Subject: Control transformer for our cabinet range

Hello,

We build control cabinets for machines. We need a covered, single-phase control transformer that screws to the cabinet's panel and feeds contactors and relays. We expect to take 20,000 a year.

Supplies are 230 or 400 V at 50 or 60 Hz, and some sites run steadily 15 V above or below that. The fitter must be able to allow for this. The output is 63 VA at 24 or 48 V. The fitter chooses the voltage on site, with the unit mounted, and also whether the output is earthed. The choice must be readable from the front with everything closed, as must the fact that the unit is live. Our coils accept 85 to 110% of their voltage, from no load to full load.

Our panels already have tapped holes for four M4 pan-head screws, 64.5 mm apart across and 105 mm apart in height. The unit may take up 100 mm of width, 130 mm of height and 120 mm of depth, and weigh up to 2.2 kg. Cabinet air reaches 40 °C, and we can allow 15 W of heat at full load.

Conductors go up to 4 mm². Fitters retighten terminals every year without opening anything, and lean on the screwdriver with up to 100 N. A 12 mm test finger must not reach live parts from the front, from above or from below. A fault in the mains winding must not put mains voltage on the control wiring. IEC 61558-2-2 applies. The cabinet provides the fuses on both sides.

You are a transformer maker, and you told us that your moulds take two slides at most and that final assembly is by hand. Please design within that.

Regards,
Cabinet engineering

The designer's answer:

**What the brief comes down to**

63 VA means 2.63 A at 24 V or 1.31 A at 48 V. The coils' limits are 20.4 and 26.4 V on the 24 V range. The fitter's 100 N arrives at any of the terminals and must reach the panel without passing through a cover.

**Design decisions**

1. **Core: EI 84, stacked 36 mm.** A ring core would be lighter, but every turn has to be threaded through it. A bobbin is wound in one pass.
   - The centre leg holds 28 × 36 × 0.96 = 968 mm² of steel. With 805 turns for 230 V, the flux density is 230 / (4.44 × 50 × 805 × 0.000968) = 1.33 T. At 60 Hz it falls to 1.11 T.
   - The next smaller size, EI 78, has windows of 13 × 39 mm. With the same iron area, its shorter chamber would make the coil about 14.6 mm thick, which does not fit. A thicker stack with fewer turns would cure that, but takes at least 9 of the 12 mm of depth that are spare.

2. **Windings that follow the supply.** Each turn sees 230 / 805 = 0.286 V.
   - 595 more turns take the primary to 400 V.
   - 53 turns beyond the 0 V tap and 52 turns before it give the +15 and −15 V terminals. The fitter moves one wire.
   - Two secondaries of 91 turns each give 26.0 V idle. At full load, one drops 1.31 A × 1.1 Ω = 1.4 V, and the primary costs about another 1 V. That leaves about 23.6 V.

3. **Keeping a mains fault out of the control wiring.** Two chambers side by side would separate the windings simply, but they couple less well and the output would sag more. I wind them one over the other, with an earthed copper foil between.
   - Film of 0.4 mm lies under the foil and 0.2 mm over it.
   - Margin tapes of 6 mm beside the primary make the creepage path to the foil 6 + 0.4 = 6.4 mm.
   - Mains leads leave at the top, and all others at the bottom.

4. **24 or 48 V without wiring.** A switch would need two changeover poles, and the earth a further one. Three plug-in jumpers in four places do the same with plain contacts.
   - The lower terminals run earth, 1, 3, 2, 4, so each jumper joins two neighbours.
   - J2 and J4 put the secondaries in parallel, and J3 alone puts them in series. J1 earths the output.
   - J3 beside J2 or J4 would short a winding. The output fuse does not see that short, and a diagram on the door could only warn of it. So one side of each grip reaches 10.2 mm from its middle, which is 2.6 mm into the next jumper's place. Two keys on the cover, 7 mm high, admit a jumper to J2 or J4 only with its long side toward J3.
   - A board of 1.6 mm FR4 joins the terminals to eight bronze forks. Each tine stands 0.2 mm inside the 1 mm blade, and that spring holds the jumper.

5. **Terminals that do not squeeze plastic.** In a rising cage, the M3 screw's tip bears on a brass bar and draws the cage forward, so the wire is gripped between cage and bar.
   - At 0.5 Nm the clamping force is about 500 Nmm / 0.41 mm of pitch and friction arm = 1.2 kN. It stays within the metal.
   - The cage opens 3.5 mm and is 5.6 mm wide inside. A solid 4 mm² wire is 2.3 mm thick.

6. **Two carriers bolted to the core.** The driver's push goes from the bar into a glass-filled PA6 carrier, along its two arms and into the core.
   - Each carrier hangs on two 4.2 × 45 screws, put in from behind through the core's corner holes. They reach 9 mm into the plastic, so they close no turn round the flux.
   - The bar is the slender piece. It is held at its head and at the carrier's floor, 6 mm apart, and 100 N bends its 4.4 × 1 mm section to about 190 MPa. Half-hard C260 brass yields at about 360 MPa, but soft strip would bend, so the temper has still to be specified.

7. **A back plate that saves depth.** One sheet of 1.5 mm steel has flanges on the panel, a web standing 5 mm off it, and two cheeks that are welded to the core.
   - The coil reaches to 3.9 mm from the panel, so the web needs its 48 × 44 mm window. Without that, the core would have to move forward.
   - The upper fixings are keyholes with 9.5 mm eyes, which go over two screws already started in the panel. The lower ones are slots, which accept screw rows 101 to 106.6 mm apart.

8. **A cover for fingers, a door for jumpers.** One lid over everything would have to be opened for retightening. So the ten screws lie above and below a small door, behind 6 mm holes.
   - Each wire entry narrows to 4.4 × 3.5 mm, and the vent slots are 1.7 mm wide.
   - The shut door stands 0.5 mm in front of the jumpers and keeps them in. Their yellow flags show in its windows.
   - The latch arm is 1.1 mm thick and about 11 mm long. It bends 0.55 mm, a strain of 1.5 × 1.1 × 0.55 / 11² = 0.75%, which polycarbonate bears.

9. **A lamp kept away from the mains.** The lamp sits on the low-voltage board and runs from one secondary. A clear pipe takes its light 10 mm higher to the window, so the board ends well short of the mains terminals. Two chip LEDs, connected opposite ways, light on alternate half-waves and guard each other from reverse voltage. A 4.7 kΩ resistor holds them to (24 − 2) / 4700 = 4.7 mA.

**Making it, at 20,000 a year**

- Core: stamped and interlocked sheets of 0.5 mm electrical steel. A separate yoke lets the wound bobbin go on.
- Back plate: pressed and pierced. This asks for one thickness, round bends, and reliefs beside the cheeks.
- Bobbin and carriers: moulded in PA6-GF30 V0, with two slides each. The carriers' cells open one way, and the slides core the screw and driver holes.
- Cover and door: moulded in PC V0, with two slides and one. The vent slots also core the cover's thick roof.
- Bars, jumper bridges and forks: blanked from strip and tinned. The lower bars also have a bent tail.
- Cages: folded from 1.5 mm steel strip. The ends lap, which gives the thread 3 mm of length.
- Terminal screws: cold headed, with rolled threads.
- Jumper grips: moulded round their bridges.
- Bought: M4 earth screw, nut and toothed washers, thread-forming screws, covered wire, the hot-surface sign, and the lamp's LEDs and resistor, which are soldered to the board before the forks.

**Assembly**

1. Wind the margins, primary, film, screen, film and secondaries, and tape the coil.
2. Insert the E stack, close it with the I stack, and weld both outer legs.
3. Bolt the earth link through the yoke under the centre leg. Weld on the back plate, varnish, and paint the steel.
4. Drop each bar, cage and screw into its carrier as one set, and stake the bar. Screw the carriers to the core.
5. Solder the leads. Screw on the board, and only then solder the bars' tails, so that the joints are not strained.
6. Snap on the cover with its light pipe, plug in the jumpers, snap in the door, and stick the hot-surface sign into its recess.

**Check against the brief**

| Target | Verdict |
|---|---|
| 100 × 130 × 120 mm | met: 89 × 116 × 108 mm, hinge lugs included |
| 2.2 kg | met: 1.97 kg |
| Panel screws 64.5 × 105 mm | met |
| 20.4 to 26.4 V | met by calculation at nominal supply and at ±15 V: 26.0 V idle, about 23.6 V loaded; at 48 V, 52.0 and about 47.2 V within 40.8 to 52.8 V; to be tested |
| 15 W of heat | met by calculation: about 7 W in the copper and up to 4 W in the core |
| 40 °C air | to be tested |
| 4 mm² conductors | met |
| Choice on site, readable when closed | choice met by the jumpers; reading it is open: the flags show the places filled, but the label that explains them is not in the model yet, only its field on the door |
| Live indication | lamp, light pipe and window fitted; brightness to be tested |
| Retightening when closed | met |
| 100 N on a screw | bar worked out above; carriers to be tested |
| 12 mm finger | met by the opening sizes; to be tested |
| Mains fault, IEC 61558-2-2 | earthed screen fitted; to be tested |
| Two slides at most, final assembly by hand | met |

Weak spots:
- The idle voltage has little margin. On the 0 V terminal, a 230 V supply that is more than 3.5 V high takes it over the coils' limit of 26.4 V, and has to be wired to the +15 V terminal instead. That cannot follow a supply that swings, so we must ask you how far yours do; fewer secondary turns would gain margin.
- The unit is not short-circuit proof and relies on the cabinet's fuses.
- The lamp shows that the primary is live, not that the output fuse is whole.
- The core's sides stay outside the cover, to shed heat, and get hot. A fitter can burn a hand there, so the door carries a hot-surface sign, 25 mm wide. The sign does not settle it: the sides' temperature in 40 °C air has to be worked out and measured, and they need a guard if it exceeds the standard's limit.
- A door forced past 107 degrees slips off its lower pivot. It can be snapped back.

design.py (build123d, millimetres) builds the pieces and their assembly, and ends with product, the parts list, where each made piece names the folder of its shop programs. Its other words: bodies: what moves as one, the first standing still; joins: how the copies of a body hold; joints: a tree, each at 0 in the pose drawn; after: joints that move first; holds_by: the pair that keeps a setting, or hand, or load; stops: copies that meet at the end of a range; couples: gears, screws, belts and cables; order: each copy with the way it comes from, and how far; show: about six seconds of the product at work; stands: false if it is held, hung or bolted down; mounted: what a wall, door or bench holds; comes_out: pulls right out; in_place: wound, tied or threaded where it sits; limbs: a latch, tab or flap that bends as part of its piece; yearly: how many are made in a year; spec: the ratings, loads, sizes and flows of such a product; turn: leaves its place by turning; harnesses: wires and cables with their ends, holds and runs, cut to length. Part 1 of 2:

FILE: design.py
"""Covered control transformer, 63 VA, 230/400 V to 2 x 24 V, for a cabinet panel.

A depth is measured from the panel toward the fitter (-y), a height from the middle of the core.
"""
from itertools import accumulate, pairwise

from build123d import *


MIDDLE, DRAFT = 58, 0.6

# Core: EI 84 in sheets of 0.5. Its corner holes take the carriers' screws; the earth screw clamps a ring lug
# and two lock washers under the centre leg, where the flux parts and none of it passes round the screw
UNIT, STACK, CORE_BACK, CORE_HOLE, CORE_SCREW_L, WASHER_T, RING_T = 14, 36, 17.5, 4.5, 45, 0.5, 0.8
CORE_FRONT, CORE_MID = CORE_BACK + STACK, CORE_BACK + STACK / 2
CORE_HOLE_X, CORE_HOLE_Z = 2.5 * UNIT, 2 * UNIT

# Back plate: keyholes and slots for ISO 7045 M4 or ISO 4762 M5 panel screws, with heads up to 8.5
SHEET, BEND = 1.5, 1
FLANGE_X, STEP_X, STEP_Z, WEB_BACK, RELIEF = 41, 30.3, 40.5, 5, 2.2
CHEEK_X, CHEEK_Z, CHEEK_FRONT = 3 * UNIT + 0.1, 37.2, 36
FIX_X, FIX_Z, FIX_SLOT, EYE_Z, EYE_D = 32.25, 53.3, 5.5, 47.7, 9.5
PLUG_D, PLUG_DEPTH, PLUG_Z = 4, 22, 13
NOTCH, NOTCH_X, NOTCH_Z, NOTCH_DEPTH = (13, 8), 44, 30.5, 9
CHEEK_SLOT, CHEEK_SLOT_DEPTH, CHEEK_SLOT_Z = (7, 2), 18.5, (-19.5, -27.5)
COIL_WINDOW, ACCESS_D = (48, 44, 2), 9
FLANGE_DART_X, WEB_DART_X = 22.7, 16.3

# Bobbin and windings: a build is measured out from the centre leg; in front, where the leads cross, it swells by a tenth
BOBBIN_Z, BOBBIN_FLANGE, BORE_PLAY, TUBE, RIM, MARGIN, SWELL = 20.7, 1.4, (0.4, 0.5), 1.6, 13.6, 6, 0.1
CHAMBER_Z = BOBBIN_Z - BOBBIN_FLANGE
LAYERS = {"Inner primary": 5.4, "Outer primary": 2.2, "Primary wrap": 0.4, "Screen": 0.1, "Screen wrap": 0.2,
          "Inner secondary": 1.6, "Secondary wrap": 0.1, "Outer secondary": 1.6, "Shroud": 0.2}
BUILD = dict(zip(LAYERS, pairwise(accumulate(LAYERS.values(), initial=TUBE))))
PRIMARY_Z, SECONDARY_Z = CHAMBER_Z - MARGIN, CHAMBER_Z - LAYERS["Screen wrap"]
LEAD_X, LEAD_SLOT = (-12.5, -7.5, -2.5, 2.5, 7.5, 12.5), 2.2
MAINS_LEADS = (2.6, 2.6, 2.6, 6.5, 7.5, 8.2)  # the builds at which they leave

# Terminals for 4 mm2, tightened to 0.5 Nm
PITCH, FIRST_X, SCREW_Z = 13.2, -28.4, 33
LOWER_X = [FIRST_X + i * PITCH for i in range(5)]  # earth, 1, 3, 2, 4
UPPER_X = LOWER_X[:4] + [-FIRST_X]  # +15, 0, -15, 230, 400 V
TERMINALS = [(x, SCREW_Z) for x in UPPER_X] + [(x, -SCREW_Z) for x in LOWER_X]
SCREW_D, SCREW_PITCH, SCREW_L, HEAD_D, HEAD_H, HEAD_R, SLOT_W, SLOT_H = 3, 0.5, 8.5, 6.8, 2.4, 0.3, 1, 1.1
CROSS_W, CROSS_L, CROSS_H, CROSS_CONE = 0.8, 3.2, 1.8, (0.65, 1.2)  # for a size 1 driver
BAR_FRONT, BAR_T, BAR_W, BAR_HEAD_W, SHANK_W, STAKE, LEAD_HOLE, LEAD_Z = 77.5, 1, 4.4, 9.9, 3.2, 0.4, 1.5, 25
TAIL_W, TAIL_Z, TAIL_END, LINK_Z = 1.8, 20.5, 81.6, 24.2
CAGE_W, CAGE_H, CAGE_L, CAGE_T, CAGE_R, CAGE_LAP, CAGE_LIFT = 5.6, 5.5, 7, 1.5, 0.75, 0.05, 3.5
INNER_FLAP, OUTER_FLAP = 2.3, 3.4  # how far the strip's ends reach past the screw
GUARD_W, GUARD_L, CAGE_STEP = 4, 3.8, CAGE_L / 2 - CAGE_R - CAGE_T
FLOOR_Z, FLOOR_T, CARRIER_TOP, CARRIER_BACK, CARRIER_FRONT, CELL_W = 27.6, 1.5, 37.1, 68.9, 90.9, 12
LIP, LIP_HOLE = BAR_FRONT + SCREW_L + HEAD_H + 0.2, 5.2  # the wall that keeps the screws' heads
FOOT_D, FOOT_L, CARRIER_SCREW_D = 8.6, 12, 4.2

# Cover
WALL, HALF_W, TOP, FACE, NOSE, NOSE_Z = 1.8, 43.5, 46.2, 93, 97, 28.5
WING_TIP, WING_END, WING_Z, CROWN, CEILING = 34, 37, 39.3, 62, 37.85
WAIST_X, WAIST_Z, WAIST_R, WAIST_END = 37.8, 25.5, 6, 79
POCKET_W, POCKET_BACK, POCKET_Z, MOUTH_Z, DRIVER_HOLE = 11.7, 71.5, 38.8, 41.3, 6  # walls of 1.5 between the pockets
THROAT_Z = 39.6
VENT_W, REAR_VENT, FRONT_VENT = 1.7, (41, 69), (71.5, 90.5)
SIDE_VENTS = [-40.7, -37.4, 37.4, 40.7]
UPPER_VENTS = SIDE_VENTS + [(UPPER_X[3] + UPPER_X[4]) / 2]
LOWER_VENTS = SIDE_VENTS + [33.5]
HOOK_X, HOOK_W, HOOK_T = sum(SIDE_VENTS[2:]) / 2, 4.6, 1.6

# Door
DOOR_FRONT, DOOR_OPEN, PIVOT_X, PIVOT_DEPTH, PIVOT_D, LUG_Z, LUG_TIP, KNUCKLE_X = 108, 107, -40.5, 101.5, 2.4, 26.7, 104, -37.7
SLIT_X, SLIT_Z, SLIT_W, DOOR_STOP_Z = (-42.5, -28), -24.6, 1.2, 4
LATCH_X, LATCH_T, LATCH_W, LATCH_BARB, LATCH_OPEN = 39.1, 1.1, 5.5, 0.7, 4.8
LAMP_Z, WINDOW_Z, LABEL_AT, LABEL_H = 21, -24.3, (25, 11.7), 8.8
SIGN, SIGN_AT, SIGN_T, SIGN_RECESS = 25, (12, -5), 0.2, 0.3
SCOOP_R, SCOOP_TIP, SCOOP_SLOPE = 10, 6.7, 2.2

# Link board, jumpers and lamp
JUMPER_X = [x + PITCH / 2 for x in LOWER_X[:4]]  # J1 to J4
FITTED = (0, 1, 3)  # J1, J2 and J4: 24 V, earthed
JUMPER_Z, BLADE_X, BLADE_T, GRIP_L = WINDOW_Z, 3, 1, 8.7
# A grip's long side reaches into the next place; the keys turn it toward J3, which so never fits beside J2 or J4
GRIP_SHORT, GRIP_LONG, KEY_X, KEY, KEY_H = 5.6, 10.2, (LOWER_X[1], LOWER_X[4]), (1.2, 4), 7
BOARD_BACK, BOARD_T, BOARD_X, BOARD_Z, LED_Z = 79, 1.6, (-35.7, 31.7), (-27.4, 14), 11
POST_X, POST_Z, POST_D, POST_L, BOARD_SCREW_D, BOARD_HOLE = (-32.2, 28.2), -13, 6, 8, 2.9, 3.2
CONTACT_T, CONTACT_PIN, PIN_HOLE, TAIL_HOLE = 0.6, 1.3, 1.2, 2.3
CONTACT_X = [x + s * BLADE_X for x in JUMPER_X for s in (-1, 1)]
LAMP_X, PIPE_W, PIPE_T = JUMPER_X[0], 4, 2


def both_sides(half):
    """A whole outline from its right half; a corner is (x, y) or (x, y, radius)."""
    return half + [(-x, *rest) for x, *rest in reversed(half)]


# Blanks of the stamped conductors
FLOOR_TOP, BAR_HEAD_Z = FLOOR_Z + FLOOR_T, SCREW_Z + CAGE_STEP + 0.2
BAR_HALF = [(SHANK_W / 2, LEAD_Z - 2.3, 0.5), (SHANK_W / 2, FLOOR_TOP), (BAR_W / 2, FLOOR_TOP), (BAR_W / 2, BAR_HEAD_Z, 0.5),
            (BAR_HEAD_W / 2, BAR_HEAD_Z, 0.3), (BAR_HEAD_W / 2, BAR_HEAD_Z + 1.4, 0.3), (BAR_W / 2, SCREW_Z + CAGE_L / 2)]
BRIDGE = both_sides([(1.6, 1.5, 0.5), (1.6, -8, 0.8), (4.4, -8, 0.8), (4.4, 3), (3.4, 3), (3.4, 4.5), (4.4, 4.5), (4.4, 7, 0.5)])
CONTACT = both_sides([(CONTACT_PIN - 0.5, 0), (CONTACT_PIN - 0.5, -2.8, 0.3), (CONTACT_PIN + 0.5, -2.8, 0.3), (CONTACT_PIN + 0.5, 0),
                      (2.7, 0), (2.7, 1.6), (1.6, 14.2, 0.3), (0.9, 14.2), (0.3, 13), (0.3, 12.5), (0.9, 11.4), (0.9, 2, 0.6)])


def front(depth):
    """The plane parallel to the panel at that depth."""
    return Plane.XZ.offset(depth)


def spot(x, depth, z):
    """A point of the product."""
    return [x, -depth, MIDDLE + z]


def outline(corners):
    """A face through corners, rounded where they have a radius."""
    with BuildSketch() as sketch:
        Polygon(*[c[:2] for c in corners], align=None)
        for x, y, *radius in corners:
            if radius:
                fillet(sketch.vertices().sort_by_distance((x, y, 0))[0], radius[0])
    return sketch.sketch


def round_leg(build):
    """The outline of what is wound round the centre leg to that build."""
    with BuildSketch() as sketch, Locations((0, -SWELL * build / 2)):
        RectangleRounded(2 * (UNIT + build), STACK + (2 + SWELL) * build, build)
    return sketch.sketch


def ahead(build):
    """How far that build lies in front of the core's middle."""
    return STACK / 2 + (1 + SWELL) * build


def dart():
    """The rib and the groove of a stiffening dimple, in a bend whose inside opens to -y and +z."""
    slant = Plane(origin=(0, 1, -1), x_dir=(1, 0, 0), z_dir=(0, 1, 1))
    with BuildPart() as rib:
        with BuildSketch(slant):
            Circle(2 * SHEET)
        extrude(amount=5, both=True)
        with Locations((0, -1, 1)):
            Box(8, 3, 3, mode=Mode.INTERSECT)
    with BuildPart() as groove:
        with BuildSketch(slant):
            Circle(SHEET)
        extrude(amount=2 * SHEET, both=True)
    return rib.part, groove.part


def make_back_plate():
    web, cheek = WEB_BACK + SHEET, CHEEK_X
    rib, groove = dart()
    with BuildPart() as plate:
        # Flange and step of one quarter
        with BuildSketch(Plane.YZ):
            add(outline([(0, MIDDLE), (-SHEET, MIDDLE), (-SHEET, STEP_Z, BEND), (-web, STEP_Z, BEND + SHEET), (-web, 0),
                         (-WEB_BACK, 0), (-WEB_BACK, STEP_Z - SHEET, BEND), (0, STEP_Z - SHEET, BEND + SHEET)]))
        extrude(amount=FLANGE_X)
        with BuildSketch(front(WEB_BACK - BEND)), Locations((STEP_X, 0)):
            Rectangle(FLANGE_X, MIDDLE, align=Align.MIN)
        extrude(amount=web, mode=Mode.SUBTRACT)
        # The cheek that is welded to the core
        with BuildSketch():
            add(outline([(0, -WEB_BACK), (0, -web), (cheek, -web, BEND), (cheek, -CHEEK_FRONT),
                         (cheek + SHEET, -CHEEK_FRONT), (cheek + SHEET, -WEB_BACK, BEND + SHEET)]))
        extrude(amount=CHEEK_Z)
        with BuildSketch(front(0)):
            Polygon((FLANGE_X, MIDDLE - 4), (FLANGE_X, MIDDLE), (FLANGE_X - 2.3, MIDDLE), align=None)
            RectangleRounded(*COIL_WINDOW)
            with Locations((STEP_X + RELIEF / 2, CHEEK_Z - 0.7)):
                SlotOverall(3.6, RELIEF, rotation=90)
            with Locations((NOTCH_X, NOTCH_Z)):
                Rectangle(*NOTCH)
            with Locations((CORE_HOLE_X, CORE_HOLE_Z)):
                Circle(ACCESS_D / 2)  # for a carrier's screw
        extrude(amount=NOTCH_DEPTH, mode=Mode.SUBTRACT)
        with BuildSketch(Plane.YZ.offset(cheek)), Locations((-PLUG_DEPTH, PLUG_Z)):
            Circle(PLUG_D / 2)  # for a plug weld
        extrude(amount=SHEET, mode=Mode.SUBTRACT)
        with Locations(Pos(FLANGE_DART_X, -SHEET, STEP_Z), Pos(WEB_DART_X, -WEB_BACK, STEP_Z - SHEET) * Rot(180, 0, 0)):
            add(rib)
            add(groove, mode=Mode.SUBTRACT)
        mirror(about=Plane.XY)
        with BuildSketch(front(0)):
            with Locations((FIX_X, EYE_Z)):
                Circle(EYE_D / 2)
            with Locations(*[(FIX_X, s * (FIX_Z + EYE_Z) / 2) for s in (1, -1)]):
                SlotCenterToCenter(FIX_Z - EYE_Z, FIX_SLOT, rotation=90)
        extrude(amount=SHEET, mode=Mode.SUBTRACT)
        with BuildSketch(Plane.YZ.offset(cheek)), Locations(*[(-CHEEK_SLOT_DEPTH, z) for z in CHEEK_SLOT_Z]):
            Rectangle(*CHEEK_SLOT)
        extrude(amount=SHEET, mode=Mode.SUBTRACT)
        mirror(about=Plane.YZ)
    return plate.part


def make_e_stack():
    with BuildPart() as stack:
        with BuildSketch(Plane.XZ):
            with Locations((0, -UNIT / 2)):
                Rectangle(6 * UNIT, 4 * UNIT)
            with GridLocations(3 * UNIT, 0, 2, 1):
                Rectangle(UNIT, 3 * UNIT, mode=Mode.SUBTRACT)
            with Locations((0, -CORE_HOLE_Z)), GridLocations(CORE_HOLE_X, 0, 3, 1):
                Circle(CORE_HOLE / 2, mode=Mode.SUBTRACT)
        extrude(amount=STACK / 2, both=True)
    return stack.part


def make_i_stack():
    with BuildPart() as stack:
        with BuildSketch(Plane.XZ):
            Rectangle(6 * UNIT, UNIT)
            with GridLocations(2 * CORE_HOLE_X, 0, 2, 1):
                Circle(CORE_HOLE / 2, mode=Mode.SUBTRACT)
        extrude(amount=STACK / 2, both=True)
    return stack.part


def chamber():
    """The room between the bobbin's flanges, with its draft."""
    with BuildPart() as room:
        with BuildSketch(Plane.YZ):
            Polygon((0, -CHAMBER_Z), (35, -CHAMBER_Z - 0.35), (35, CHAMBER_Z + 0.35), (0, CHAMBER_Z), align=None)
            mirror(about=Plane.YZ)
        extrude(amount=2 * UNIT, both=True)
    return room.part


def make_bobbin():
    """EI 84 bobbin with one chamber; the mains leads leave through its top flange, all others through the bottom one."""
    def drafted(build, lean):
        x = UNIT + build
        return outline(both_sides([(x - lean, -ahead(build), build - lean), (x, 0), (x - lean, STACK / 2 + build, build - lean)]))

    room = chamber()
    with BuildPart() as bobbin:
        extrude(drafted(RIM, 0.3), amount=BOBBIN_Z, both=True)
        add(room, mode=Mode.SUBTRACT)
        extrude(drafted(TUBE, 0.2), amount=BOBBIN_Z, both=True)
        for end in (Plane.XY.offset(BOBBIN_Z), Plane.XY.rotated((0, 180, 0)).offset(BOBBIN_Z)):
            for flare, length, taper in ((0, BOBBIN_Z, DRAFT), (0.4, 1, 30)):  # the bore takes one sheet too many, and has a lead-in
                with BuildSketch(end):
                    Rectangle(2 * (UNIT + BORE_PLAY[0] + flare), STACK + 2 * (BORE_PLAY[1] + flare))
                extrude(amount=-length, taper=taper, mode=Mode.SUBTRACT)
        for z, inner, outer in ((CHAMBER_Z, TUBE + 0.1, BUILD["Outer primary"][1]), (-BOBBIN_Z, BUILD["Screen"][0] - 1, RIM + 2)):
            with BuildSketch(Plane.XY.offset(z)), Locations(*[(x, -ahead((inner + outer) / 2)) for x in LEAD_X]):
                SlotOverall(ahead(outer) - ahead(inner), LEAD_SLOT, rotation=90)
            extrude(amount=BOBBIN_FLANGE, mode=Mode.SUBTRACT)
    return bobbin.part


def winding(inner, outer, height=2 * CHAMBER_Z):
    with BuildPart() as coil:
        with BuildSketch():
            add(round_leg(outer))
            add(round_leg(inner), mode=Mode.SUBTRACT)
        extrude(amount=height / 2, both=True)
    return coil.part


def make_lower_margin():
    """Margin tape: it keeps the primary a creepage distance from the flange, and so from screen and core."""
    return winding(TUBE, BUILD["Outer primary"][1], MARGIN)


def make_upper_margin():
    """The same tape with the sleeved mains leads laid in between its turns."""
    tape = make_lower_margin()
    with BuildPart() as margin:
        add(tape)
        with Locations(*[(x, -ahead(build)) for x, build in zip(LEAD_X, MAINS_LEADS)]):
            Hole(0.7)
    return margin.part


def make_inner_primary():
    """From +15 V over 0 and -15 V to 230 V."""
    return winding(*BUILD["Inner primary"], 2 * PRIMARY_Z)


def make_outer_primary():
    """On from 230 V to 400 V, in thinner wire."""
    return winding(*BUILD["Outer primary"], 2 * PRIMARY_Z)


def make_primary_wrap():
    """Polyester film over the primary and its margins."""
    return winding(*BUILD["Primary wrap"])


def make_screen():
    """Earthed copper foil from flange to flange; film lies between its lapped ends, so that the turn stays open."""
    return winding(*BUILD["Screen"])  # drawn without the lap


def make_screen_wrap():
    """Polyester film whose fringed edges stand up along the flanges, round the ends of the secondaries."""
    film = winding(BUILD["Screen wrap"][0], BUILD["Shroud"][0])
    room = winding(BUILD["Screen wrap"][1], RIM, 2 * SECONDARY_Z)
    with BuildPart() as wrap:
        add(film)
        add(room, mode=Mode.SUBTRACT)
    return wrap.part


def make_inner_secondary():
    """24 V from terminal 1 to 2."""
    return winding(*BUILD["Inner secondary"], 2 * SECONDARY_Z)


def make_secondary_wrap():
    """Polyester film between the two secondaries."""
    return winding(*BUILD["Secondary wrap"], 2 * SECONDARY_Z)


def make_outer_secondary():
    """24 V from terminal 3 to 4."""
    return winding(*BUILD["Outer secondary"], 2 * SECONDARY_Z)


def make_shroud():
    """Polyester tape round the finished coil."""
    return winding(*BUILD["Shroud"])


def carrier(places):
    """A beam of five clamp cells, on two arms whose feet are screwed to the core."""
    cage_back, cell, cradle = BAR_FRONT - BAR_T - CAGE_LIFT - CAGE_T - 0.1, CAGE_W + 2 * CAGE_T + 0.4, HEAD_D / 2 + 0.1
    top, catch, end = Plane.XY.offset(CARRIER_TOP), FRONT_VENT[0] + 0.3, CORE_HOLE_X - WALL + CELL_W / 2
    with BuildPart() as block:
        with BuildSketch(Plane.XY.offset(FLOOR_Z)), Locations((0, -CARRIER_FRONT)):
            Rectangle(2 * CORE_HOLE_X, CARRIER_FRONT - CARRIER_BACK, align=(Align.CENTER, Align.MIN))
            Rectangle(2 * HOOK_X + HOOK_W + 0.3, CARRIER_FRONT - LIP, align=(Align.CENTER, Align.MIN))
            with GridLocations(2 * CORE_HOLE_X - WALL, 0, 2, 1):
                Rectangle(WALL, CARRIER_FRONT - CORE_FRONT, align=(Align.CENTER, Align.MIN))
        extrude(amount=CARRIER_TOP - FLOOR_Z, taper=DRAFT)
        with BuildSketch(Plane.XY.offset(FLOOR_Z)), Locations((CORE_HOLE_X - 1, 0)):  # gussets
            Polygon((0, -CORE_FRONT), (-5, -CORE_FRONT), (-10, -CARRIER_BACK - 1), (0, -CARRIER_BACK - 1), align=None)
            mirror(about=Plane.YZ)
        extrude(amount=FLOOR_T)
        with BuildSketch(front(CORE_FRONT)), Locations((-CORE_HOLE_X, CORE_HOLE_Z), (CORE_HOLE_X, CORE_HOLE_Z)):
            Circle(FOOT_D / 2)
        extrude(amount=FOOT_L)
        with BuildSketch(front(CORE_FRONT)), Locations((-CORE_HOLE_X, CORE_HOLE_Z), (CORE_HOLE_X, CORE_HOLE_Z)):
            Circle(0.4 * CARRIER_SCREW_D)
        extrude(amount=FOOT_L - WALL, taper=DRAFT, mode=Mode.SUBTRACT)
        # Cells, and slots between them that lengthen the creepage
        with BuildSketch(top):
            with Locations(*[(x, -cage_back) for x in places]):
                Rectangle(cell, CAGE_LIFT + CAGE_H + 3 * CAGE_T + 0.5, align=(Align.CENTER, Align.MAX))
            for left, right in pairwise(sorted([-end, *places, end])):
                if right - left > CELL_W:
                    with Locations(((left + right) / 2, -cage_back)):
                        Rectangle(right - left - CELL_W, LIP - cage_back, align=(Align.CENTER, Align.MAX))
        extrude(amount=FLOOR_TOP - CARRIER_TOP, taper=DRAFT, mode=Mode.SUBTRACT)
        # Notches for the cages' guards, grooves for the bars' heads, slots for their shanks
        with BuildSketch(top):
            with Locations(*[(x, -cage_back) for x in places]):
                Rectangle(GUARD_W + 0.6, 6)
            with Locations(*[(x, BAR_T / 2 - BAR_FRONT) for x in places]):
                Rectangle(BAR_HEAD_W + 0.2, BAR_T + 0.1)
        extrude(amount=SCREW_Z + CAGE_STEP - CARRIER_TOP, mode=Mode.SUBTRACT)
        with BuildSketch(Plane.XY.offset(FLOOR_Z)), Locations(*[(x, BAR_T / 2 - BAR_FRONT) for x in places]):
            Rectangle(SHANK_W + 0.1, BAR_T + 0.1)
        extrude(amount=FLOOR_T, mode=Mode.SUBTRACT)
        # Cradles of the screws' heads; the wall before them takes the thrust of undoing
        with BuildSketch(front(LIP)), Locations(*[(x, SCREW_Z) for x in places]):
            add(outline(both_sides([(cradle, -cradle, HEAD_D / 2), (cradle + 0.1, 5)])))
        extrude(amount=-4, mode=Mode.SUBTRACT)
        with BuildSketch(front(CARRIER_FRONT)), Locations(*[(x, SCREW_Z) for x in places]):
            Circle(LIP_HOLE / 2)
        extrude(amount=LIP - CARRIER_FRONT, mode=Mode.SUBTRACT)
        # Springy hooks, each with two barbs that catch in the cover's vent slots
        with Locations((-HOOK_X, -catch, CARRIER_TOP), (HOOK_X, -catch, CARRIER_TOP)):
            Box(HOOK_W, CARRIER_FRONT - catch - 1, HOOK_T, align=(Align.CENTER, Align.MAX, Align.MAX))
        with BuildSketch(*[Plane.YZ.offset(x) for x in SIDE_VENTS]), Locations((-catch, CARRIER_TOP)):
            Polygon((0, 0), (0, 1.3), (-0.6, 1.3), (-3, 0), align=None)
        extrude(amount=0.55, both=True)
    return block.part


def make_upper_carrier():
    return carrier(UPPER_X)


def make_lower_carrier():
    """Fitted upside down; two posts carry the link board, and slots let the bars' tails through."""
    places, posts = [-x for x in LOWER_X], [(-x, -POST_Z) for x in POST_X]
    body = carrier(places)
    with BuildPart() as block:
        add(body)
        with BuildSketch(front(BOARD_BACK - POST_L)), Locations(*posts):
            Circle(POST_D / 2)
            Rectangle(WALL, FLOOR_Z + POST_Z + 0.3, align=(Align.CENTER, Align.MIN))
        extrude(amount=POST_L, taper=DRAFT)
        with BuildSketch(front(BOARD_BACK)), Locations(*posts):
            Circle(0.4 * BOARD_SCREW_D)
        extrude(amount=-POST_L, mode=Mode.SUBTRACT)
        with BuildSketch(Plane.XY.offset(FLOOR_Z)), Locations(*[(x, -BAR_FRONT) for x in places]):
            Rectangle(TAIL_W + 0.2, TAIL_END - BAR_FRONT + 0.2, align=(Align.CENTER, Align.MAX))
        extrude(amount=FLOOR_T, mode=Mode.SUBTRACT)
    return block.part


def make_cage():
    """Rising clamp: a folded strip whose lapped ends are tapped M3. The origin is on its floor, and the wire comes from above."""
    x, t, r, lap, end = CAGE_W / 2, CAGE_T, CAGE_R, CAGE_H + CAGE_T + CAGE_LAP, CAGE_L / 2
    with BuildPart() as cage:
        with BuildSketch():
            add(outline([(-INNER_FLAP, -CAGE_H), (-INNER_FLAP, -CAGE_H - t), (x + t, -CAGE_H - t, r + t), (x + t, t, r + t), (-x - t, t, r + t),
                         (-x - t, -lap - t, r + t), (OUTER_FLAP, -lap - t), (OUTER_FLAP, -lap), (-x, -lap, r), (-x, 0, r), (x, 0, r), (x, -CAGE_H, r)]))
        extrude(amount=end, both=True)
        with Locations((0, r - CAGE_H, CAGE_STEP)):  # the walls run under the bar's head
            Box(2 * CAGE_W, 2 * CAGE_H, end, align=(Align.CENTER, Align.MIN, Align.MIN), mode=Mode.SUBTRACT)
        with BuildSketch(Plane.YZ):  # the guard shuts the entry behind the floor as the cage rises
            add(outline([(0, 0), (t, 0), (t, end - t, r), (GUARD_L, end - t), (GUARD_L, end), (0, end, r + t)]))
        extrude(amount=GUARD_W / 2, both=True)
        with BuildSketch(front(CAGE_H)):
            Circle(SCREW_D / 2)
        extrude(amount=3 * t, mode=Mode.SUBTRACT)
    return cage.part


def make_terminal_screw():
    with BuildPart() as screw:
        with BuildSketch(Plane.XZ):
            add(outline([(0, -SCREW_L), (SCREW_D / 2 - 0.5, -SCREW_L), (SCREW_D / 2, 0.5 - SCREW_L), (SCREW_D / 2, 0),
                         (HEAD_D / 2, 0, HEAD_R), (HEAD_D / 2, HEAD_H, HEAD_R), (0, HEAD_H)]))
        revolve()
        with Locations((0, 0, HEAD_H)):
            Box(HEAD_D, SLOT_W, 2 * SLOT_H, mode=Mode.SUBTRACT)
            Cone(*CROSS_CONE, CROSS_H, align=(Align.CENTER, Align.CENTER, Align.MAX), mode=Mode.SUBTRACT)
            with PolarLocations(0, 2, angular_range=180):  # the wings of the recess have upright ends
                Box(CROSS_W, CROSS_L, 2 * CROSS_H, mode=Mode.SUBTRACT)
    return screw.part


def make_upper_bar(staked=True):
    """Current bar with a solder eye, staked under the carrier's floor; its head sits in the cell's grooves and keeps the cage in."""
    with BuildPart() as bar:
        with BuildSketch(Plane.XZ):
            add(outline(both_sides(BAR_HALF)))
            with Locations((0, LEAD_Z)):
                Circle(LEAD_HOLE / 2, mode=Mode.SUBTRACT)
        extrude(amount=-BAR_T)
        if staked:  # without the dents that the tool leaves
            with BuildSketch(Plane.YZ), Locations((BAR_T / 2, FLOOR_Z)):
                Polygon(*both_sides([(BAR_T / 2, -0.6), (BAR_T / 2 + STAKE, -0.2), (BAR_T / 2 + STAKE, 0)]), align=None)
            extrude(amount=SHANK_W / 2, both=True)
    return bar.part


def make_lower_bar(staked=True):
    """The same bar with a tail bent into the link board; its oblong eye takes the earth link beside the screen's wire."""
    body, tip, low, high = make_upper_bar(staked), BAR_FRONT - TAIL_END, TAIL_Z - BAR_T / 2, TAIL_Z + BAR_T / 2
    with BuildPart() as bar:
        add(body)
        with BuildSketch(Plane.YZ):
            add(outline([(BAR_T, LEAD_Z - 2), (0, LEAD_Z - 2), (0, high, BAR_T), (tip, high), (tip, low), (BAR_T, low, 2 * BAR_T)]))
        extrude(amount=TAIL_W / 2, both=True)
        with BuildSketch(Plane.XZ), Locations((0, (LEAD_Z + LINK_Z) / 2)):
            SlotCenterToCenter(LEAD_Z - LINK_Z, LEAD_HOLE, rotation=90)
        extrude(amount=-BAR_T, mode=Mode.SUBTRACT)
    return bar.part


def make_link_board():
    with BuildPart() as board:
        with BuildSketch():
            with Locations((BOARD_X[0], BOARD_Z[0])):
                Rectangle(BOARD_X[1] - BOARD_X[0], BOARD_Z[1] - BOARD_Z[0], align=Align.MIN)
            with Locations(*[(x, -TAIL_Z) for x in LOWER_X]):
                Circle(TAIL_HOLE / 2, mode=Mode.SUBTRACT)
            with Locations(*[(x, JUMPER_Z) for x in CONTACT_X]), GridLocations(0, 2 * CONTACT_PIN, 1, 2):
                Circle(PIN_HOLE / 2, mode=Mode.SUBTRACT)
            with Locations(*[(x, POST_Z) for x in POST_X]):
                Circle(BOARD_HOLE / 2, mode=Mode.SUBTRACT)
        extrude(amount=BOARD_T)
    return board.part


def make_contact():
    """Fork whose tines each stand 0.2 inside the jumper's blade."""
    with BuildPart() as contact:
        with BuildSketch():
            add(outline(CONTACT))
        extrude(amount=CONTACT_T / 2, both=True)
    return contact.part


def make_jumper_bridge():
    with BuildPart() as bridge:
        with BuildSketch():
            add(outline(BRIDGE))
        extrude(amount=BLADE_T / 2, both=True)
    return bridge.part


def make_jumper_grip():
    """Moulded over the bridge; either way round, its tapered flag finds its way into a window of the door.

    Its long side bars the next place.
    """
    bridge = make_jumper_bridge()
    with BuildPart() as grip:
        with BuildSketch():
            add(outline([(-GRIP_SHORT, 0), (GRIP_LONG, 0), (GRIP_LONG, GRIP_L, 0.8), (-GRIP_SHORT, GRIP_L, 0.8)]))
        extrude(amount=2, both=True)
        with BuildSketch(Plane.YZ), Locations((GRIP_L - 3.5, 0)), GridLocations(2, 4.6, 3, 2):  # finger grooves
            Circle(0.7)
        extrude(amount=GRIP_LONG + 1, both=True, mode=Mode.SUBTRACT)
        with BuildSketch(Plane.ZX.offset(GRIP_L)):
            Rectangle(1.4, 3.6)
        extrude(amount=1.9, taper=7)
        add(bridge, mode=Mode.SUBTRACT)
    return grip.part


def make_light_pipe():
    """Leads the lamp's light round two wide bends up to its window, so that the board stays clear of the mains terminals."""
    start, seat, end = BOARD_BACK + BOARD_T + 1.5, NOSE - WALL, DOOR_FRONT - WALL - 0.3
    with BuildPart() as pipe:
        with BuildLine(Plane.YZ):
            FilletPolyline((-start, LED_Z), (-start - 5.2, LED_Z), (5.8 - seat, LAMP_Z), (-end, LAMP_Z), radius=3 * PIPE_T)
        with BuildSketch(front(start)), Locations((0, LED_Z)):
            Rectangle(PIPE_W, PIPE_T)
        sweep()
        with Locations((0, -seat, LAMP_Z)):  # stop
            Box(PIPE_W, 1.2, PIPE_T, align=(Align.CENTER, Align.MIN, Align.MIN))
    return pipe.part


def cover_room():
    """What the cover is hollowed by from behind: the room, the two waists and the space of the core."""
    with BuildPart() as waists:
        with BuildSketch(front(CORE_FRONT)), Locations((WAIST_X, 0)):
            RectangleRounded(20, 2 * WAIST_Z, WAIST_R, align=(Align.MIN, Align.CENTER))
        extrude(amount=NOSE - WALL - CORE_FRONT, taper=DRAFT)
        with BuildSketch():  # the side wall stays over the front of the waist
            Polygon((HALF_W - WALL + 0.25, -WAIST_END), (HALF_W - WALL, -NOSE), (60, -NOSE), (60, -WAIST_END), align=None)
        extrude(amount=TOP, both=True, mode=Mode.SUBTRACT)
        mirror(about=Plane.YZ)
    side, neck, shoulder, corner = HALF_W - WALL + 0.4, WAIST_X - 1.5, WAIST_Z + 1.5, WAIST_R + 1.5
    with BuildPart() as room:
        with BuildSketch(front(CORE_FRONT)):
            Rectangle(2 * side, 2 * TOP)
            with GridLocations(2 * neck + 20, 0, 2, 1):
                RectangleRounded(20, 2 * shoulder, corner, mode=Mode.SUBTRACT)
        extrude(amount=FACE - WALL - CORE_FRONT, taper=DRAFT)
        with BuildSketch(front(FACE - WALL)):
            RectangleRounded(2 * neck - 2, 2 * (NOSE_Z - WALL), 1)
        extrude(amount=NOSE - FACE, taper=DRAFT)
        with BuildSketch(front(WING_TIP)):
            Rectangle(120, 2 * TOP)
        extrude(amount=CORE_FRONT - WING_TIP)
        add(waists.part)
        with BuildSketch(front(WING_TIP)):
            Rectangle(130, 2 * CEILING)
        extrude(amount=NOSE - WING_TIP, taper=DRAFT, mode=Mode.INTERSECT)
    return room.part


def terminal_row(places, vents):
    """What is cut from below at one row of terminals: wire pockets, wire entries and vent slots."""
    throat = (BAR_W, CAGE_LIFT, 1)
    with BuildPart() as pocket:
        with BuildSketch(Plane.XY.offset(-TOP)), Locations((0, -POCKET_BACK)):
            RectangleRounded(POCKET_W + 0.4, 30, 2.5, align=(Align.CENTER, Align.MAX))
        extrude(amount=TOP - CARRIER_TOP, taper=1)
        for depth, z, radius in ((POCKET_BACK - 0.1, MOUTH_Z, 1), (FACE + 0.1, POCKET_Z, 3)):  # the floor falls to the front
            with BuildSketch(front(depth)):
                add(outline(both_sides([(POCKET_W / 2, -TOP), (POCKET_W / 2 - 0.15, -z, radius)])))
        loft(ruled=True, mode=Mode.INTERSECT)
        with Locations((0, -FACE, 3.2 - POCKET_Z)):  # a low ridge runs out along it
            Cylinder(3, 2 * (FACE - BAR_FRONT), rotation=(80.5, 0, 0), mode=Mode.SUBTRACT)
        # A funnel leads to a throat that is too narrow and too long for a fingertip
        for z, forward, size in ((MOUTH_Z + 0.1, 1.2, (8.8, 8.2, 3)), (THROAT_Z, 0, throat), (CARRIER_TOP, 0, throat)):
            with BuildSketch(Plane.XY.offset(-z)), Locations((0, BAR_T + CAGE_LIFT / 2 - BAR_FRONT - forward)):
                RectangleRounded(*size)
        loft(ruled=True)
    behind = [x + (i - 1.5) * PITCH / 4 for x in places for i in range(4)]
    with BuildPart() as row:
        with BuildSketch(Plane.XY.offset(-TOP)):
            for (start, end), slots in ((FRONT_VENT, vents), (REAR_VENT, vents + behind)):
                with Locations(*[(x, -(start + end) / 2) for x in slots]):
                    Rectangle(VENT_W, end - start)
        extrude(amount=TOP - CARRIER_TOP, taper=DRAFT)
        with Locations(*[(x, 0) for x in places]):
            add(pocket.part)
    return row.part


def hinge_lugs():
    with BuildPart() as lugs:
        with BuildSketch(Plane.XY.offset(LUG_Z - 1)):
            add(outline([(0.5 - HALF_W, -78), (-45, -80, 2), (-45, -97, 6), (-42.5, -LUG_TIP, 2), (-38.4, -LUG_TIP, 2), (-38.2, -FACE), (0.5 - HALF_W, 1 - FACE)]))
        extrude(amount=4)
        with BuildSketch(Plane.YZ):
            Polygon((-78, LUG_Z - 0.3), (-78, NOSE_Z + 0.4), (-LUG_TIP, NOSE_Z + 0.1), (-LUG_TIP, LUG_Z), align=None)
        extrude(amount=-50, mode=Mode.INTERSECT)
        with BuildSketch(front(FACE)), Locations((PIVOT_X, NOSE_Z - 0.5)):  # gusset
            add(outline(both_sides([(1.1, 0), (1.1, 3.6, 0.8)])))
        with BuildSketch(front(PIVOT_DEPTH - 2)), Locations((PIVOT_X, NOSE_Z - 0.5)):
            add(outline(both_sides([(0.8, 0), (0.8, 1.1, 0.3)])))
        loft(ruled=True)
        with Locations((PIVOT_X, -PIVOT_DEPTH, LUG_Z)):
            Hole(PIVOT_D / 2 + 0.1)
        with Locations((PIVOT_X, -LUG_TIP, LUG_Z)):  # lead-in for the pivot
            Box(PIVOT_D, 1.2, 1.2, rotation=(45, 0, 0), mode=Mode.SUBTRACT)
        mirror(about=Plane.XY)
    return lugs.part


def make_cover():
    room, lugs = cover_room(), hinge_lugs()
    rows = [terminal_row(UPPER_X, UPPER_VENTS).mirror(Plane.XY), terminal_row(LOWER_X, LOWER_VENTS)]
    with BuildPart() as cover:
        with BuildSketch(Plane.YZ):
            with BuildLine():
                Polyline((-WING_END, WING_Z), (-WING_TIP, WING_Z), (-WING_TIP, 0), (-NOSE, 0), (-NOSE, NOSE_Z),
                         (-FACE, NOSE_Z + 0.05), (-FACE, TOP), (-CROWN, TOP))
                TangentArc((-CROWN, TOP), (-WING_END, WING_Z), tangent=(1, 0))
            make_face()
            mirror(about=Plane.XZ)
        extrude(amount=HALF_W + 2, both=True)
        with BuildSketch(front(WING_TIP)):  # the sides lean in to the front, and to top and bottom
            add(outline(both_sides([(HALF_W + 0.45, -50), (HALF_W + 0.7, -LUG_Z), (HALF_W + 0.7, LUG_Z), (HALF_W + 0.45, 50)])))
        extrude(amount=NOSE - WING_TIP, taper=DRAFT, mode=Mode.INTERSECT)
        fillet([e for e in cover.edges().filter_by_position(Axis.Y, -FACE - 0.1, 0.1 - FACE) if abs(e.center().Z) > SCREW_Z], 0.6)
        add(room, mode=Mode.SUBTRACT)
        add(rows, mode=Mode.SUBTRACT)
        add(lugs)
        # Screwdriver holes
        with BuildSketch(front(FACE)), Locations(*TERMINALS):
            Circle(DRIVER_HOLE / 2)
        extrude(amount=-WALL, taper=1, mode=Mode.SUBTRACT)
        # Ledges under the carriers
        with BuildSketch(front(NOSE - WALL)), GridLocations(-2 * FIRST_X, 2 * FLOOR_Z - 1.8, 2, 2):
            Rectangle(4, 1.5)
        extrude(amount=-12, taper=DRAFT)
        # Two ribs gather the forks and stop their tines short of a set
        with BuildSketch(Plane.YZ.offset(LOWER_X[2])), Locations((WALL - NOSE, JUMPER_Z)):
            Polygon((0, 1.95), (2.5, 2.3), (2.5, 3.6), (0, 3.7), align=None)
            Polygon((0, -1.95), (0, -3), (2.5, -3), (2.5, -2.3), align=None)
        extrude(amount=CONTACT_X[-1] - LOWER_X[2] + 1, both=True)
        # Openings for the blades, the light pipe and the latch
        with BuildSketch(front(NOSE)):
            with Locations(*[(x, JUMPER_Z) for x in CONTACT_X]):
                Rectangle(3.2, BLADE_T + 0.2)
            with Locations((LAMP_X, LAMP_Z)):
                Rectangle(PIPE_W + 0.2, PIPE_T + 0.2)
            with Locations((LATCH_X - 0.15, 0)):
                Rectangle(2.5, LATCH_W + 1, align=(Align.MIN, Align.CENTER))
        extrude(amount=-WALL, mode=Mode.SUBTRACT)
        with BuildSketch(front(NOSE)), Locations(*[(x, JUMPER_Z) for x in CONTACT_X]):  # lead-ins
            Rectangle(3.8, BLADE_T + 0.8)
        extrude(amount=-0.6, taper=30, mode=Mode.SUBTRACT)
        with BuildSketch(front(NOSE)), Locations((0.6 - HALF_W, DOOR_STOP_Z)):  # stop that shares its load between the pivots
            Rectangle(1, 4)
        extrude(amount=0.55)
        with BuildSketch(front(NOSE)), Locations(*[(x, JUMPER_Z) for x in KEY_X]):  # keys for the jumpers' long sides
            Rectangle(*KEY)
        extrude(amount=KEY_H, taper=DRAFT)
        with BuildSketch(front(NOSE)), GridLocations(2 * WAIST_X, 2 * WAIST_Z - 1, 2, 2):  # cored corners
            Circle(1)
        extrude(amount=-4, mode=Mode.SUBTRACT)
    return cover.part


def latch():
    """The arm whose barb catches behind the cover's face."""
    root, catch = DOOR_FRONT - WALL, NOSE - WALL - 0.25
    with BuildPart() as arm:
        with BuildSketch(), Locations((LATCH_X, 0)):
            Polygon((0, -root), (LATCH_T, -root), (LATCH_T - 0.2, 2 - catch), (0.3, 2 - catch),
                    (-LATCH_BARB, 0.3 - catch), (-LATCH_BARB, -catch), (-0.1, -catch), align=None)
        extrude(amount=LATCH_W, both=True)
        with BuildSketch(Plane.YZ):
            Polygon((-root, -LATCH_W / 2), (2 - catch, 0.3 - LATCH_W / 2), (2 - catch, LATCH_W / 2 - 0.3), (-root, LATCH_W / 2), align=None)
        extrude(amount=HALF_W, mode=Mode.INTERSECT)
    return arm.part


def sign_outline(side):
    """A warning triangle about its middle."""
    return outline([(-side / 2, -0.289 * side, 1), (side / 2, -0.289 * side, 1), (0, 0.577 * side, 1)])


def make_door():
    inside, knuckle_z, arm = DOOR_FRONT - WALL, LUG_Z - 0.2, latch()
    rim = [(HALF_W, NOSE_Z), (KNUCKLE_X, NOSE_Z), (KNUCKLE_X, knuckle_z), (-HALF_W, knuckle_z)]
    rim = outline(rim + [(x, -z) for x, z in reversed(rim)])
    with BuildPart() as door:
        with BuildSketch(front(NOSE)):
            add(rim)
        extrude(amount=DOOR_FRONT - NOSE, taper=DRAFT)
        fillet(door.edges().group_by(Axis.Y)[0], 0.6)
        with BuildSketch(front(NOSE)):
            add(rim)
            offset(amount=-1.5, kind=Kind.INTERSECTION)
        extrude(amount=inside - NOSE, taper=DRAFT, mode=Mode.SUBTRACT)
        with BuildSketch():  # the heel is cut back to swing past the cover
            Polygon((-HALF_W, -NOSE), (-HALF_W, -NOSE - 1.5), (KNUCKLE_X - 1, -NOSE - 1.5), (KNUCKLE_X - 0.5, -NOSE), align=None)
        extrude(amount=NOSE_Z, both=True, mode=Mode.SUBTRACT)
        # A slit makes the lower wall a springy tongue
        with BuildSketch(Plane.XY.offset(SLIT_Z)), Locations((SLIT_X[0], -inside)):
            Rectangle(SLIT_X[1] - SLIT_X[0], SLIT_W, align=Align.MIN)
            Rectangle(0.7, inside - NOSE, align=Align.MIN)
        extrude(amount=-NOSE_Z - SLIT_Z, mode=Mode.SUBTRACT)
        for s, tip, length in ((1, 1.1, 1.7), (-1, 0.7, 1.1)):
            # The upper pivot is hooked in; the lower, a cone on the tongue, snaps in and lets go if the door is forced
            with BuildSketch(Plane.XZ.offset(PIVOT_DEPTH)), Locations((PIVOT_X, s * knuckle_z)):
                Polygon((0, -s), (PIVOT_D / 2, -s), (PIVOT_D / 2, 0), (tip, s * length), (0, s * length), align=None)
            revolve(axis=Axis((PIVOT_X, -PIVOT_DEPTH, 0), (0, 0, 1)))
            # Scoop that runs out toward the middle
            with Locations(Pos(LAMP_X, -DOOR_FRONT - SCOOP_R, s * SCOOP_TIP) * Rot(-s * SCOOP_SLOPE, 0, 0)):
                Cylinder(SCOOP_R, 2 * NOSE_Z, mode=Mode.SUBTRACT)
        with BuildSketch(front(DOOR_FRONT)), Locations(LABEL_AT):  # label field
            Rectangle(HALF_W, LABEL_H, align=Align.MIN)
        extrude(amount=-0.5, mode=Mode.SUBTRACT)
        with BuildSketch(front(DOOR_FRONT)), Locations(SIGN_AT):  # recess for the hot-surface sign
            add(sign_outline(SIGN + 1))
        extrude(amount=-SIGN_RECESS, mode=Mode.SUBTRACT)
        with BuildSketch(front(DOOR_FRONT)):
            with Locations((LATCH_X - 2.5, 0)):
                Rectangle(5.2, 8.2, align=(Align.MIN, Align.CENTER))
            with Locations((LATCH_X, 0)):
                Rectangle(4, LATCH_W, align=(Align.MIN, Align.CENTER), mode=Mode.SUBTRACT)
            with Locations((LAMP_X, LAMP_Z)):
                Rectangle(4, 1.8)
            with Locations(*[(x, WINDOW_Z) for x in JUMPER_X]):
                Rectangle(4.8, 2.1)
        extrude(amount=-WALL, mode=Mode.SUBTRACT)
        with BuildSketch(front(inside)), Locations(*[(x, WINDOW_Z) for x in JUMPER_X]):  # lead-ins for the flags
            Rectangle(5.8, 3.1)
        extrude(amount=0.8, taper=35, mode=Mode.SUBTRACT)
        add(arm)
    return door.part


def pan_screw(d, length, head_d, head_h):
    with BuildPart() as screw:
        with BuildSketch(Plane.XZ):
            add(outline([(0, -length), (d / 2, -length), (d / 2, 0), (head_d / 2, 0), (head_d / 2, head_h, head_h / 2), (0, head_h)]))
        revolve()
    return screw.part


def make_earth_screw():
    """ISO 7045 M4."""
    return pan_screw(4, CORE_SCREW_L, 8, 3.1)


def make_carrier_screw():
    """Thread-forming; it ends in plastic, and so closes no turn round the core's flux."""
    return pan_screw(CARRIER_SCREW_D, CORE_SCREW_L, 8, 3.5)


def make_board_screw():
    """Thread-forming."""
    return pan_screw(BOARD_SCREW_D, 9.5, 5.5, 2.4)


def make_lock_washer():
    """DIN 6798 A 4.3: its teeth bite through the coat of the core's sheets."""
    with BuildPart() as washer:
        Cylinder(4, WASHER_T, align=(Align.CENTER, Align.CENTER, Align.MIN))
        Hole(2.15)
    return washer.part


def make_earth_nut():
    """ISO 4032 M4."""
    with BuildPart() as nut:
        with BuildSketch():
            RegularPolygon(3.5, 6, major_radius=False)
        extrude(amount=3.2)
        Hole(2)
    return nut.part


def make_lamp():
    """Chip LED 0805; two stand side by side under the light pipe, connected opposite ways."""
    with BuildPart() as lamp:
        Box(1.25, 2, 0.8, align=(Align.CENTER, Align.CENTER, Align.MIN))
    return lamp.part


def make_lamp_resistor():
    """Chip resistor 1206, in series with the lamps."""
    with BuildPart() as resistor:
        Box(3.2, 1.6, 0.55, align=(Align.CENTER, Align.CENTER, Align.MIN))
    return resistor.part


def make_hot_sign():
    """Adhesive film, printed with the hot-surface symbol."""
    with BuildPart() as sign:
        with BuildSketch():
            add(sign_outline(SIGN))
        extrude(amount=SIGN_T)
    return sign.part

if __name__ == "__main__":
    centre, coil = Pos(0, 0, MIDDLE), Pos(0, -CORE_MID, MIDDLE)
    forward, backward, over = Rot(90, 0, 0), Rot(-90, 0, 0), Rot(0, 180, 0)
    jumpers = [Pos(*spot(JUMPER_X[i], NOSE, JUMPER_Z)) * Rot(180, 0 if i == 1 else 180, 0) for i in FITTED]  # J2's long side is on the right
    cage, screw, upper_bar, lower_bar = make_cage(), make_terminal_screw(), make_upper_bar(), make_lower_bar()
    contact, bridge, grip, washer = make_contact(), make_jumper_bridge(), make_jumper_grip(), make_lock_washer()
    carrier_screw, board_screw, lamp = make_carrier_screw(), make_board_screw(), make_lamp()
    assembly = Compound(children=[
        centre * make_back_plate(),  # Back plate-1
        coil * make_e_stack(),  # E stack-1
        coil * Pos(0, 0, CORE_HOLE_Z) * make_i_stack(),  # I stack-1
        coil * make_bobbin(),  # Bobbin-1
        coil * Pos(0, 0, CHAMBER_Z - MARGIN / 2) * make_upper_margin(),  # Upper margin-1
        coil * Pos(0, 0, MARGIN / 2 - CHAMBER_Z) * make_lower_margin(),  # Lower margin-1
        coil * make_inner_primary(),  # Inner primary-1
        coil * make_outer_primary(),  # Outer primary-1
        coil * make_primary_wrap(),  # Primary wrap-1
        coil * make_screen(),  # Screen-1
        coil * make_screen_wrap(),  # Screen wrap-1
        coil * make_inner_secondary(),  # Inner secondary-1
        coil * make_secondary_wrap(),  # Secondary wrap-1
        coil * make_outer_secondary(),  # Outer secondary-1
        coil * make_shroud(),  # Shroud-1
        Pos(*spot(0, CORE_FRONT + WASHER_T + RING_T, -CORE_HOLE_Z)) * forward * make_earth_screw(),  # Earth screw-1
        *[Pos(*spot(0, depth, -CORE_HOLE_Z)) * forward * washer for depth in (CORE_FRONT, CORE_BACK - WASHER_T)],  # Lock washer
        Pos(*spot(0, CORE_BACK - WASHER_T, -CORE_HOLE_Z)) * backward * make_earth_nut(),  # Earth nut-1
        *[Pos(*spot(s * CORE_HOLE_X, CORE_BACK, t * CORE_HOLE_Z)) * backward * carrier_screw for t in (1, -1) for s in (1, -1)],  # Carrier screw
        centre * make_upper_carrier(),  # Upper carrier-1
        centre * over * make_lower_carrier(),  # Lower carrier-1
        *[Pos(*spot(x, BAR_FRONT, 0)) * upper_bar for x in UPPER_X],  # Upper bar
        *[Pos(*spot(x, BAR_FRONT, 0)) * over * lower_bar for x in LOWER_X],  # Lower bar
        *[Pos(*spot(x, BAR_FRONT - BAR_T - CAGE_LIFT, z)) * Rot(0, 180 * (z < 0), 0) * cage for x, z in TERMINALS],  # Cage
        *[Pos(*spot(x, BAR_FRONT + SCREW_L, z)) * forward * Rot(0, 0, 45) * screw for x, z in TERMINALS],  # Terminal screw
        Pos(*spot(0, BOARD_BACK, 0)) * forward * make_link_board(),  # Link board-1
        *[Pos(*spot(x, BOARD_BACK + BOARD_T, POST_Z)) * forward * board_screw for x in POST_X],  # Board screw
        *[Pos(*spot(x, BOARD_BACK + BOARD_T, JUMPER_Z)) * Rot(180, 90, 0) * contact for x in CONTACT_X],  # Contact
        *[Pos(*spot(LAMP_X + s, BOARD_BACK + BOARD_T, LED_Z)) * forward * lamp for s in (-1, 1)],  # Lamp
        Pos(*spot(LAMP_X + 6, BOARD_BACK + BOARD_T, LED_Z)) * forward * make_lamp_resistor(),  # Lamp resistor-1
        *[place * bridge for place in jumpers],  # Jumper bridge
        *[place * grip for place in jumpers],  # Jumper grip
        centre * Pos(LAMP_X, 0, 0) * make_light_pipe(),  # Light pipe-1
        centre * make_cover(),  # Cover-1
        centre * make_door(),  # Door-1
        Pos(*spot(SIGN_AT[0], DOOR_FRONT - SIGN_RECESS, SIGN_AT[1])) * forward * make_hot_sign(),  # Hot sign-1
    ])


def copies(name, first, last):
    return [f"{name}-{n}" for n in range(first, last + 1)]


def lead(net, coil, slot, bar, wire, amps, length):
    """A winding's own end in a PTFE sleeve, led through a slot of the flange to the eye of its bar."""
    if "primary" in coil:
        row, x, way, build, z = "Upper", UPPER_X[bar - 1], 1, MAINS_LEADS[slot], PRIMARY_Z
    else:
        row, x, way, build, z = "Lower", LOWER_X[bar - 1], -1, sum(BUILD[coil]) / 2, -CHAMBER_Z
    start, flange = (spot(LEAD_X[slot], CORE_MID + ahead(build), height) for height in (z, way * BOBBIN_Z))
    return {"name": f"{coil} lead {net}", "after": "Carrier screw-4",
            "ends": {"coil": {"on": f"{coil}-1", "by": "lead", "at": start, "out": [0, 0, way]},
                     "bar": {"on": f"{row} bar-{bar}", "by": "solder", "at": spot(x, BAR_FRONT - BAR_T, way * LEAD_Z), "out": BACK}},
            "runs": [["coil", length, flange, "bar"]], "wires": [[net, "coil.1", "bar.1", wire, amps]]}


UP, DOWN, OUT, BACK = [0, 0, 1], [0, 0, -1], [0, -1, 0], [0, 1, 0]
MADE = {
    "Back plate": ("steel DC01", "black paint"),
    "E stack": ("electrical steel M400-50A", "black paint"),
    "I stack": ("electrical steel M400-50A", "black paint"),
    "Bobbin": ("PA6-GF30 V0", "black plastic"),
    "Inner primary": ("copper winding", "copper"),
    "Outer primary": ("copper winding", "copper"),
    "Inner secondary": ("copper winding", "copper"),
    "Outer secondary": ("copper winding", "copper"),
    "Screen": ("copper winding", "copper"),
    **{name: ("insulation winding", "#e8dfb0 plastic") for name in ("Upper margin", "Lower margin", "Primary wrap", "Screen wrap", "Secondary wrap")},
    "Shroud": ("insulation winding", "black plastic"),
    "Upper carrier": ("PA6-GF30 V0", "dark grey plastic"),
    "Lower carrier": ("PA6-GF30 V0", "dark grey plastic"),
    "Upper bar": ("brass C260", "tin"),
    "Lower bar": ("brass C260", "tin"),
    "Cage": ("steel DC01", "zinc steel"),
    "Terminal screw": ("bolt steel 23MnB4", "zinc steel"),
    "Link board": ("FR4", "green plastic"),
    "Contact": ("phosphor bronze", "tin"),
    "Jumper bridge": ("brass C260", "tin"),
    "Jumper grip": ("PA6 V0", "#f0dc14 plastic"),
    "Light pipe": ("PC", "clear"),
    "Cover": ("PC V0", "#eeede8 plastic"),
    "Door": ("PC V0", "#eeede8 plastic"),
}
MORE = {
    **{name: {"set": True} for name in ("Upper bar", "Lower bar")},
    "Contact": {"flexible": True},
    "Cage": {"threads": [{"male": False, "d": SCREW_D, "pitch": SCREW_PITCH, "from": [0, -CAGE_H, 0], "to": [0, -CAGE_H - 2 * CAGE_T - CAGE_LAP, 0]}]},
    "Terminal screw": {"threads": [{"male": True, "d": SCREW_D, "pitch": SCREW_PITCH, "from": [0, 0, -1], "to": [0, 0, -SCREW_L]}]},
}
TEN, THREE = range(1, 11), range(1, 4)
BARS = copies("Upper bar", 1, 5) + copies("Lower bar", 1, 5)
SCREW_TURN = 360 * CAGE_LIFT / SCREW_PITCH

product = {
    "name": "Control transformer 63 VA, 230/400 V to 2 x 24 V",
    "yearly": 20000,
    "pieces": {
        **{name: {"folder": name.lower().replace(" ", "_"), "material": material, "finish": finish, **MORE.get(name, {})}
           for name, (material, finish) in MADE.items()},
        "Earth screw": {"bought": f"ISO7045 M4x{CORE_SCREW_L}"},
        "Carrier screw": {"bought": f"TAPPING {CARRIER_SCREW_D}x{CORE_SCREW_L}"},
        "Board screw": {"bought": f"TAPPING {BOARD_SCREW_D}x9.5"},
        "Lock washer": {"bought": "serrated lock washer DIN 6798 A4.3", "finish": "zinc steel", "material": "spring steel"},
        "Earth nut": {"bought": "ISO4032 M4"},
        "Lamp": {"bought": "LED green 0805", "finish": "clear", "material": "FR4"},
        "Lamp resistor": {"bought": "resistor 4.7 kOhm 1206", "finish": "black plastic", "material": "alumina ceramic"},
        "Hot sign": {"bought": "hot-surface warning label, 25 wide", "finish": "#f0dc14 plastic", "material": "PC"},
    },
    "bodies": {
        "frame": ["Back plate-1"],
        "door": ["Door-1", "Hot sign-1"],
        **{f"jumper {n}": [f"Jumper bridge-{n}", f"Jumper grip-{n}"] for n in THREE},
        **{f"screw {n}": [f"Terminal screw-{n}"] for n in TEN},
        **{f"cage {n}": [f"Cage-{n}"] for n in TEN},
    },
    "joins": [
        ["I stack-1", "E stack-1", "weld"],  # one flush TIG seam across the sheets, outside each outer leg
        ["Back plate-1", "E stack-1", "weld"],  # two plug welds in each cheek
        # Coils, tape, bobbin and core are bonded by one impregnation with varnish
        *[[f"{name}-1", "Bobbin-1", "glue"] for name in ("Upper margin", "Lower margin", "Inner primary", "E stack")],
        *[[f"{outer}-1", f"{inner}-1", "glue"] for inner, outer in pairwise(LAYERS)],
        *[[bar, f"{row} carrier-1", "stake"] for row in ("Upper", "Lower") for bar in copies(f"{row} bar", 1, 5)],
        *[[part, "Link board-1", "solder"] for part in copies("Lower bar", 1, 5) + copies("Contact", 1, 8) + copies("Lamp", 1, 2) + ["Lamp resistor-1"]],
        *[[f"Jumper grip-{n}", f"Jumper bridge-{n}", "overmould"] for n in THREE],
        ["Light pipe-1", "Cover-1", "glue"],
        ["Hot sign-1", "Door-1", "glue"],
        *[["Cover-1", f"{row} carrier-1", "snap"] for row in ("Upper", "Lower")],
        ["Door-1", "Cover-1", "snap"],  # only the lower pivot snaps in, and the door turns on it
    ],
    "limbs": [{"name": "latch", "of": "Door-1", "box": [[LATCH_X - 1, WALL - DOOR_FRONT, -3], [LATCH_X + 1.5, -90, 3]],
               "at": [LATCH_X + LATCH_T / 2, WALL - DOOR_FRONT, 0], "axis": DOWN, "range": [0, LATCH_OPEN]}],
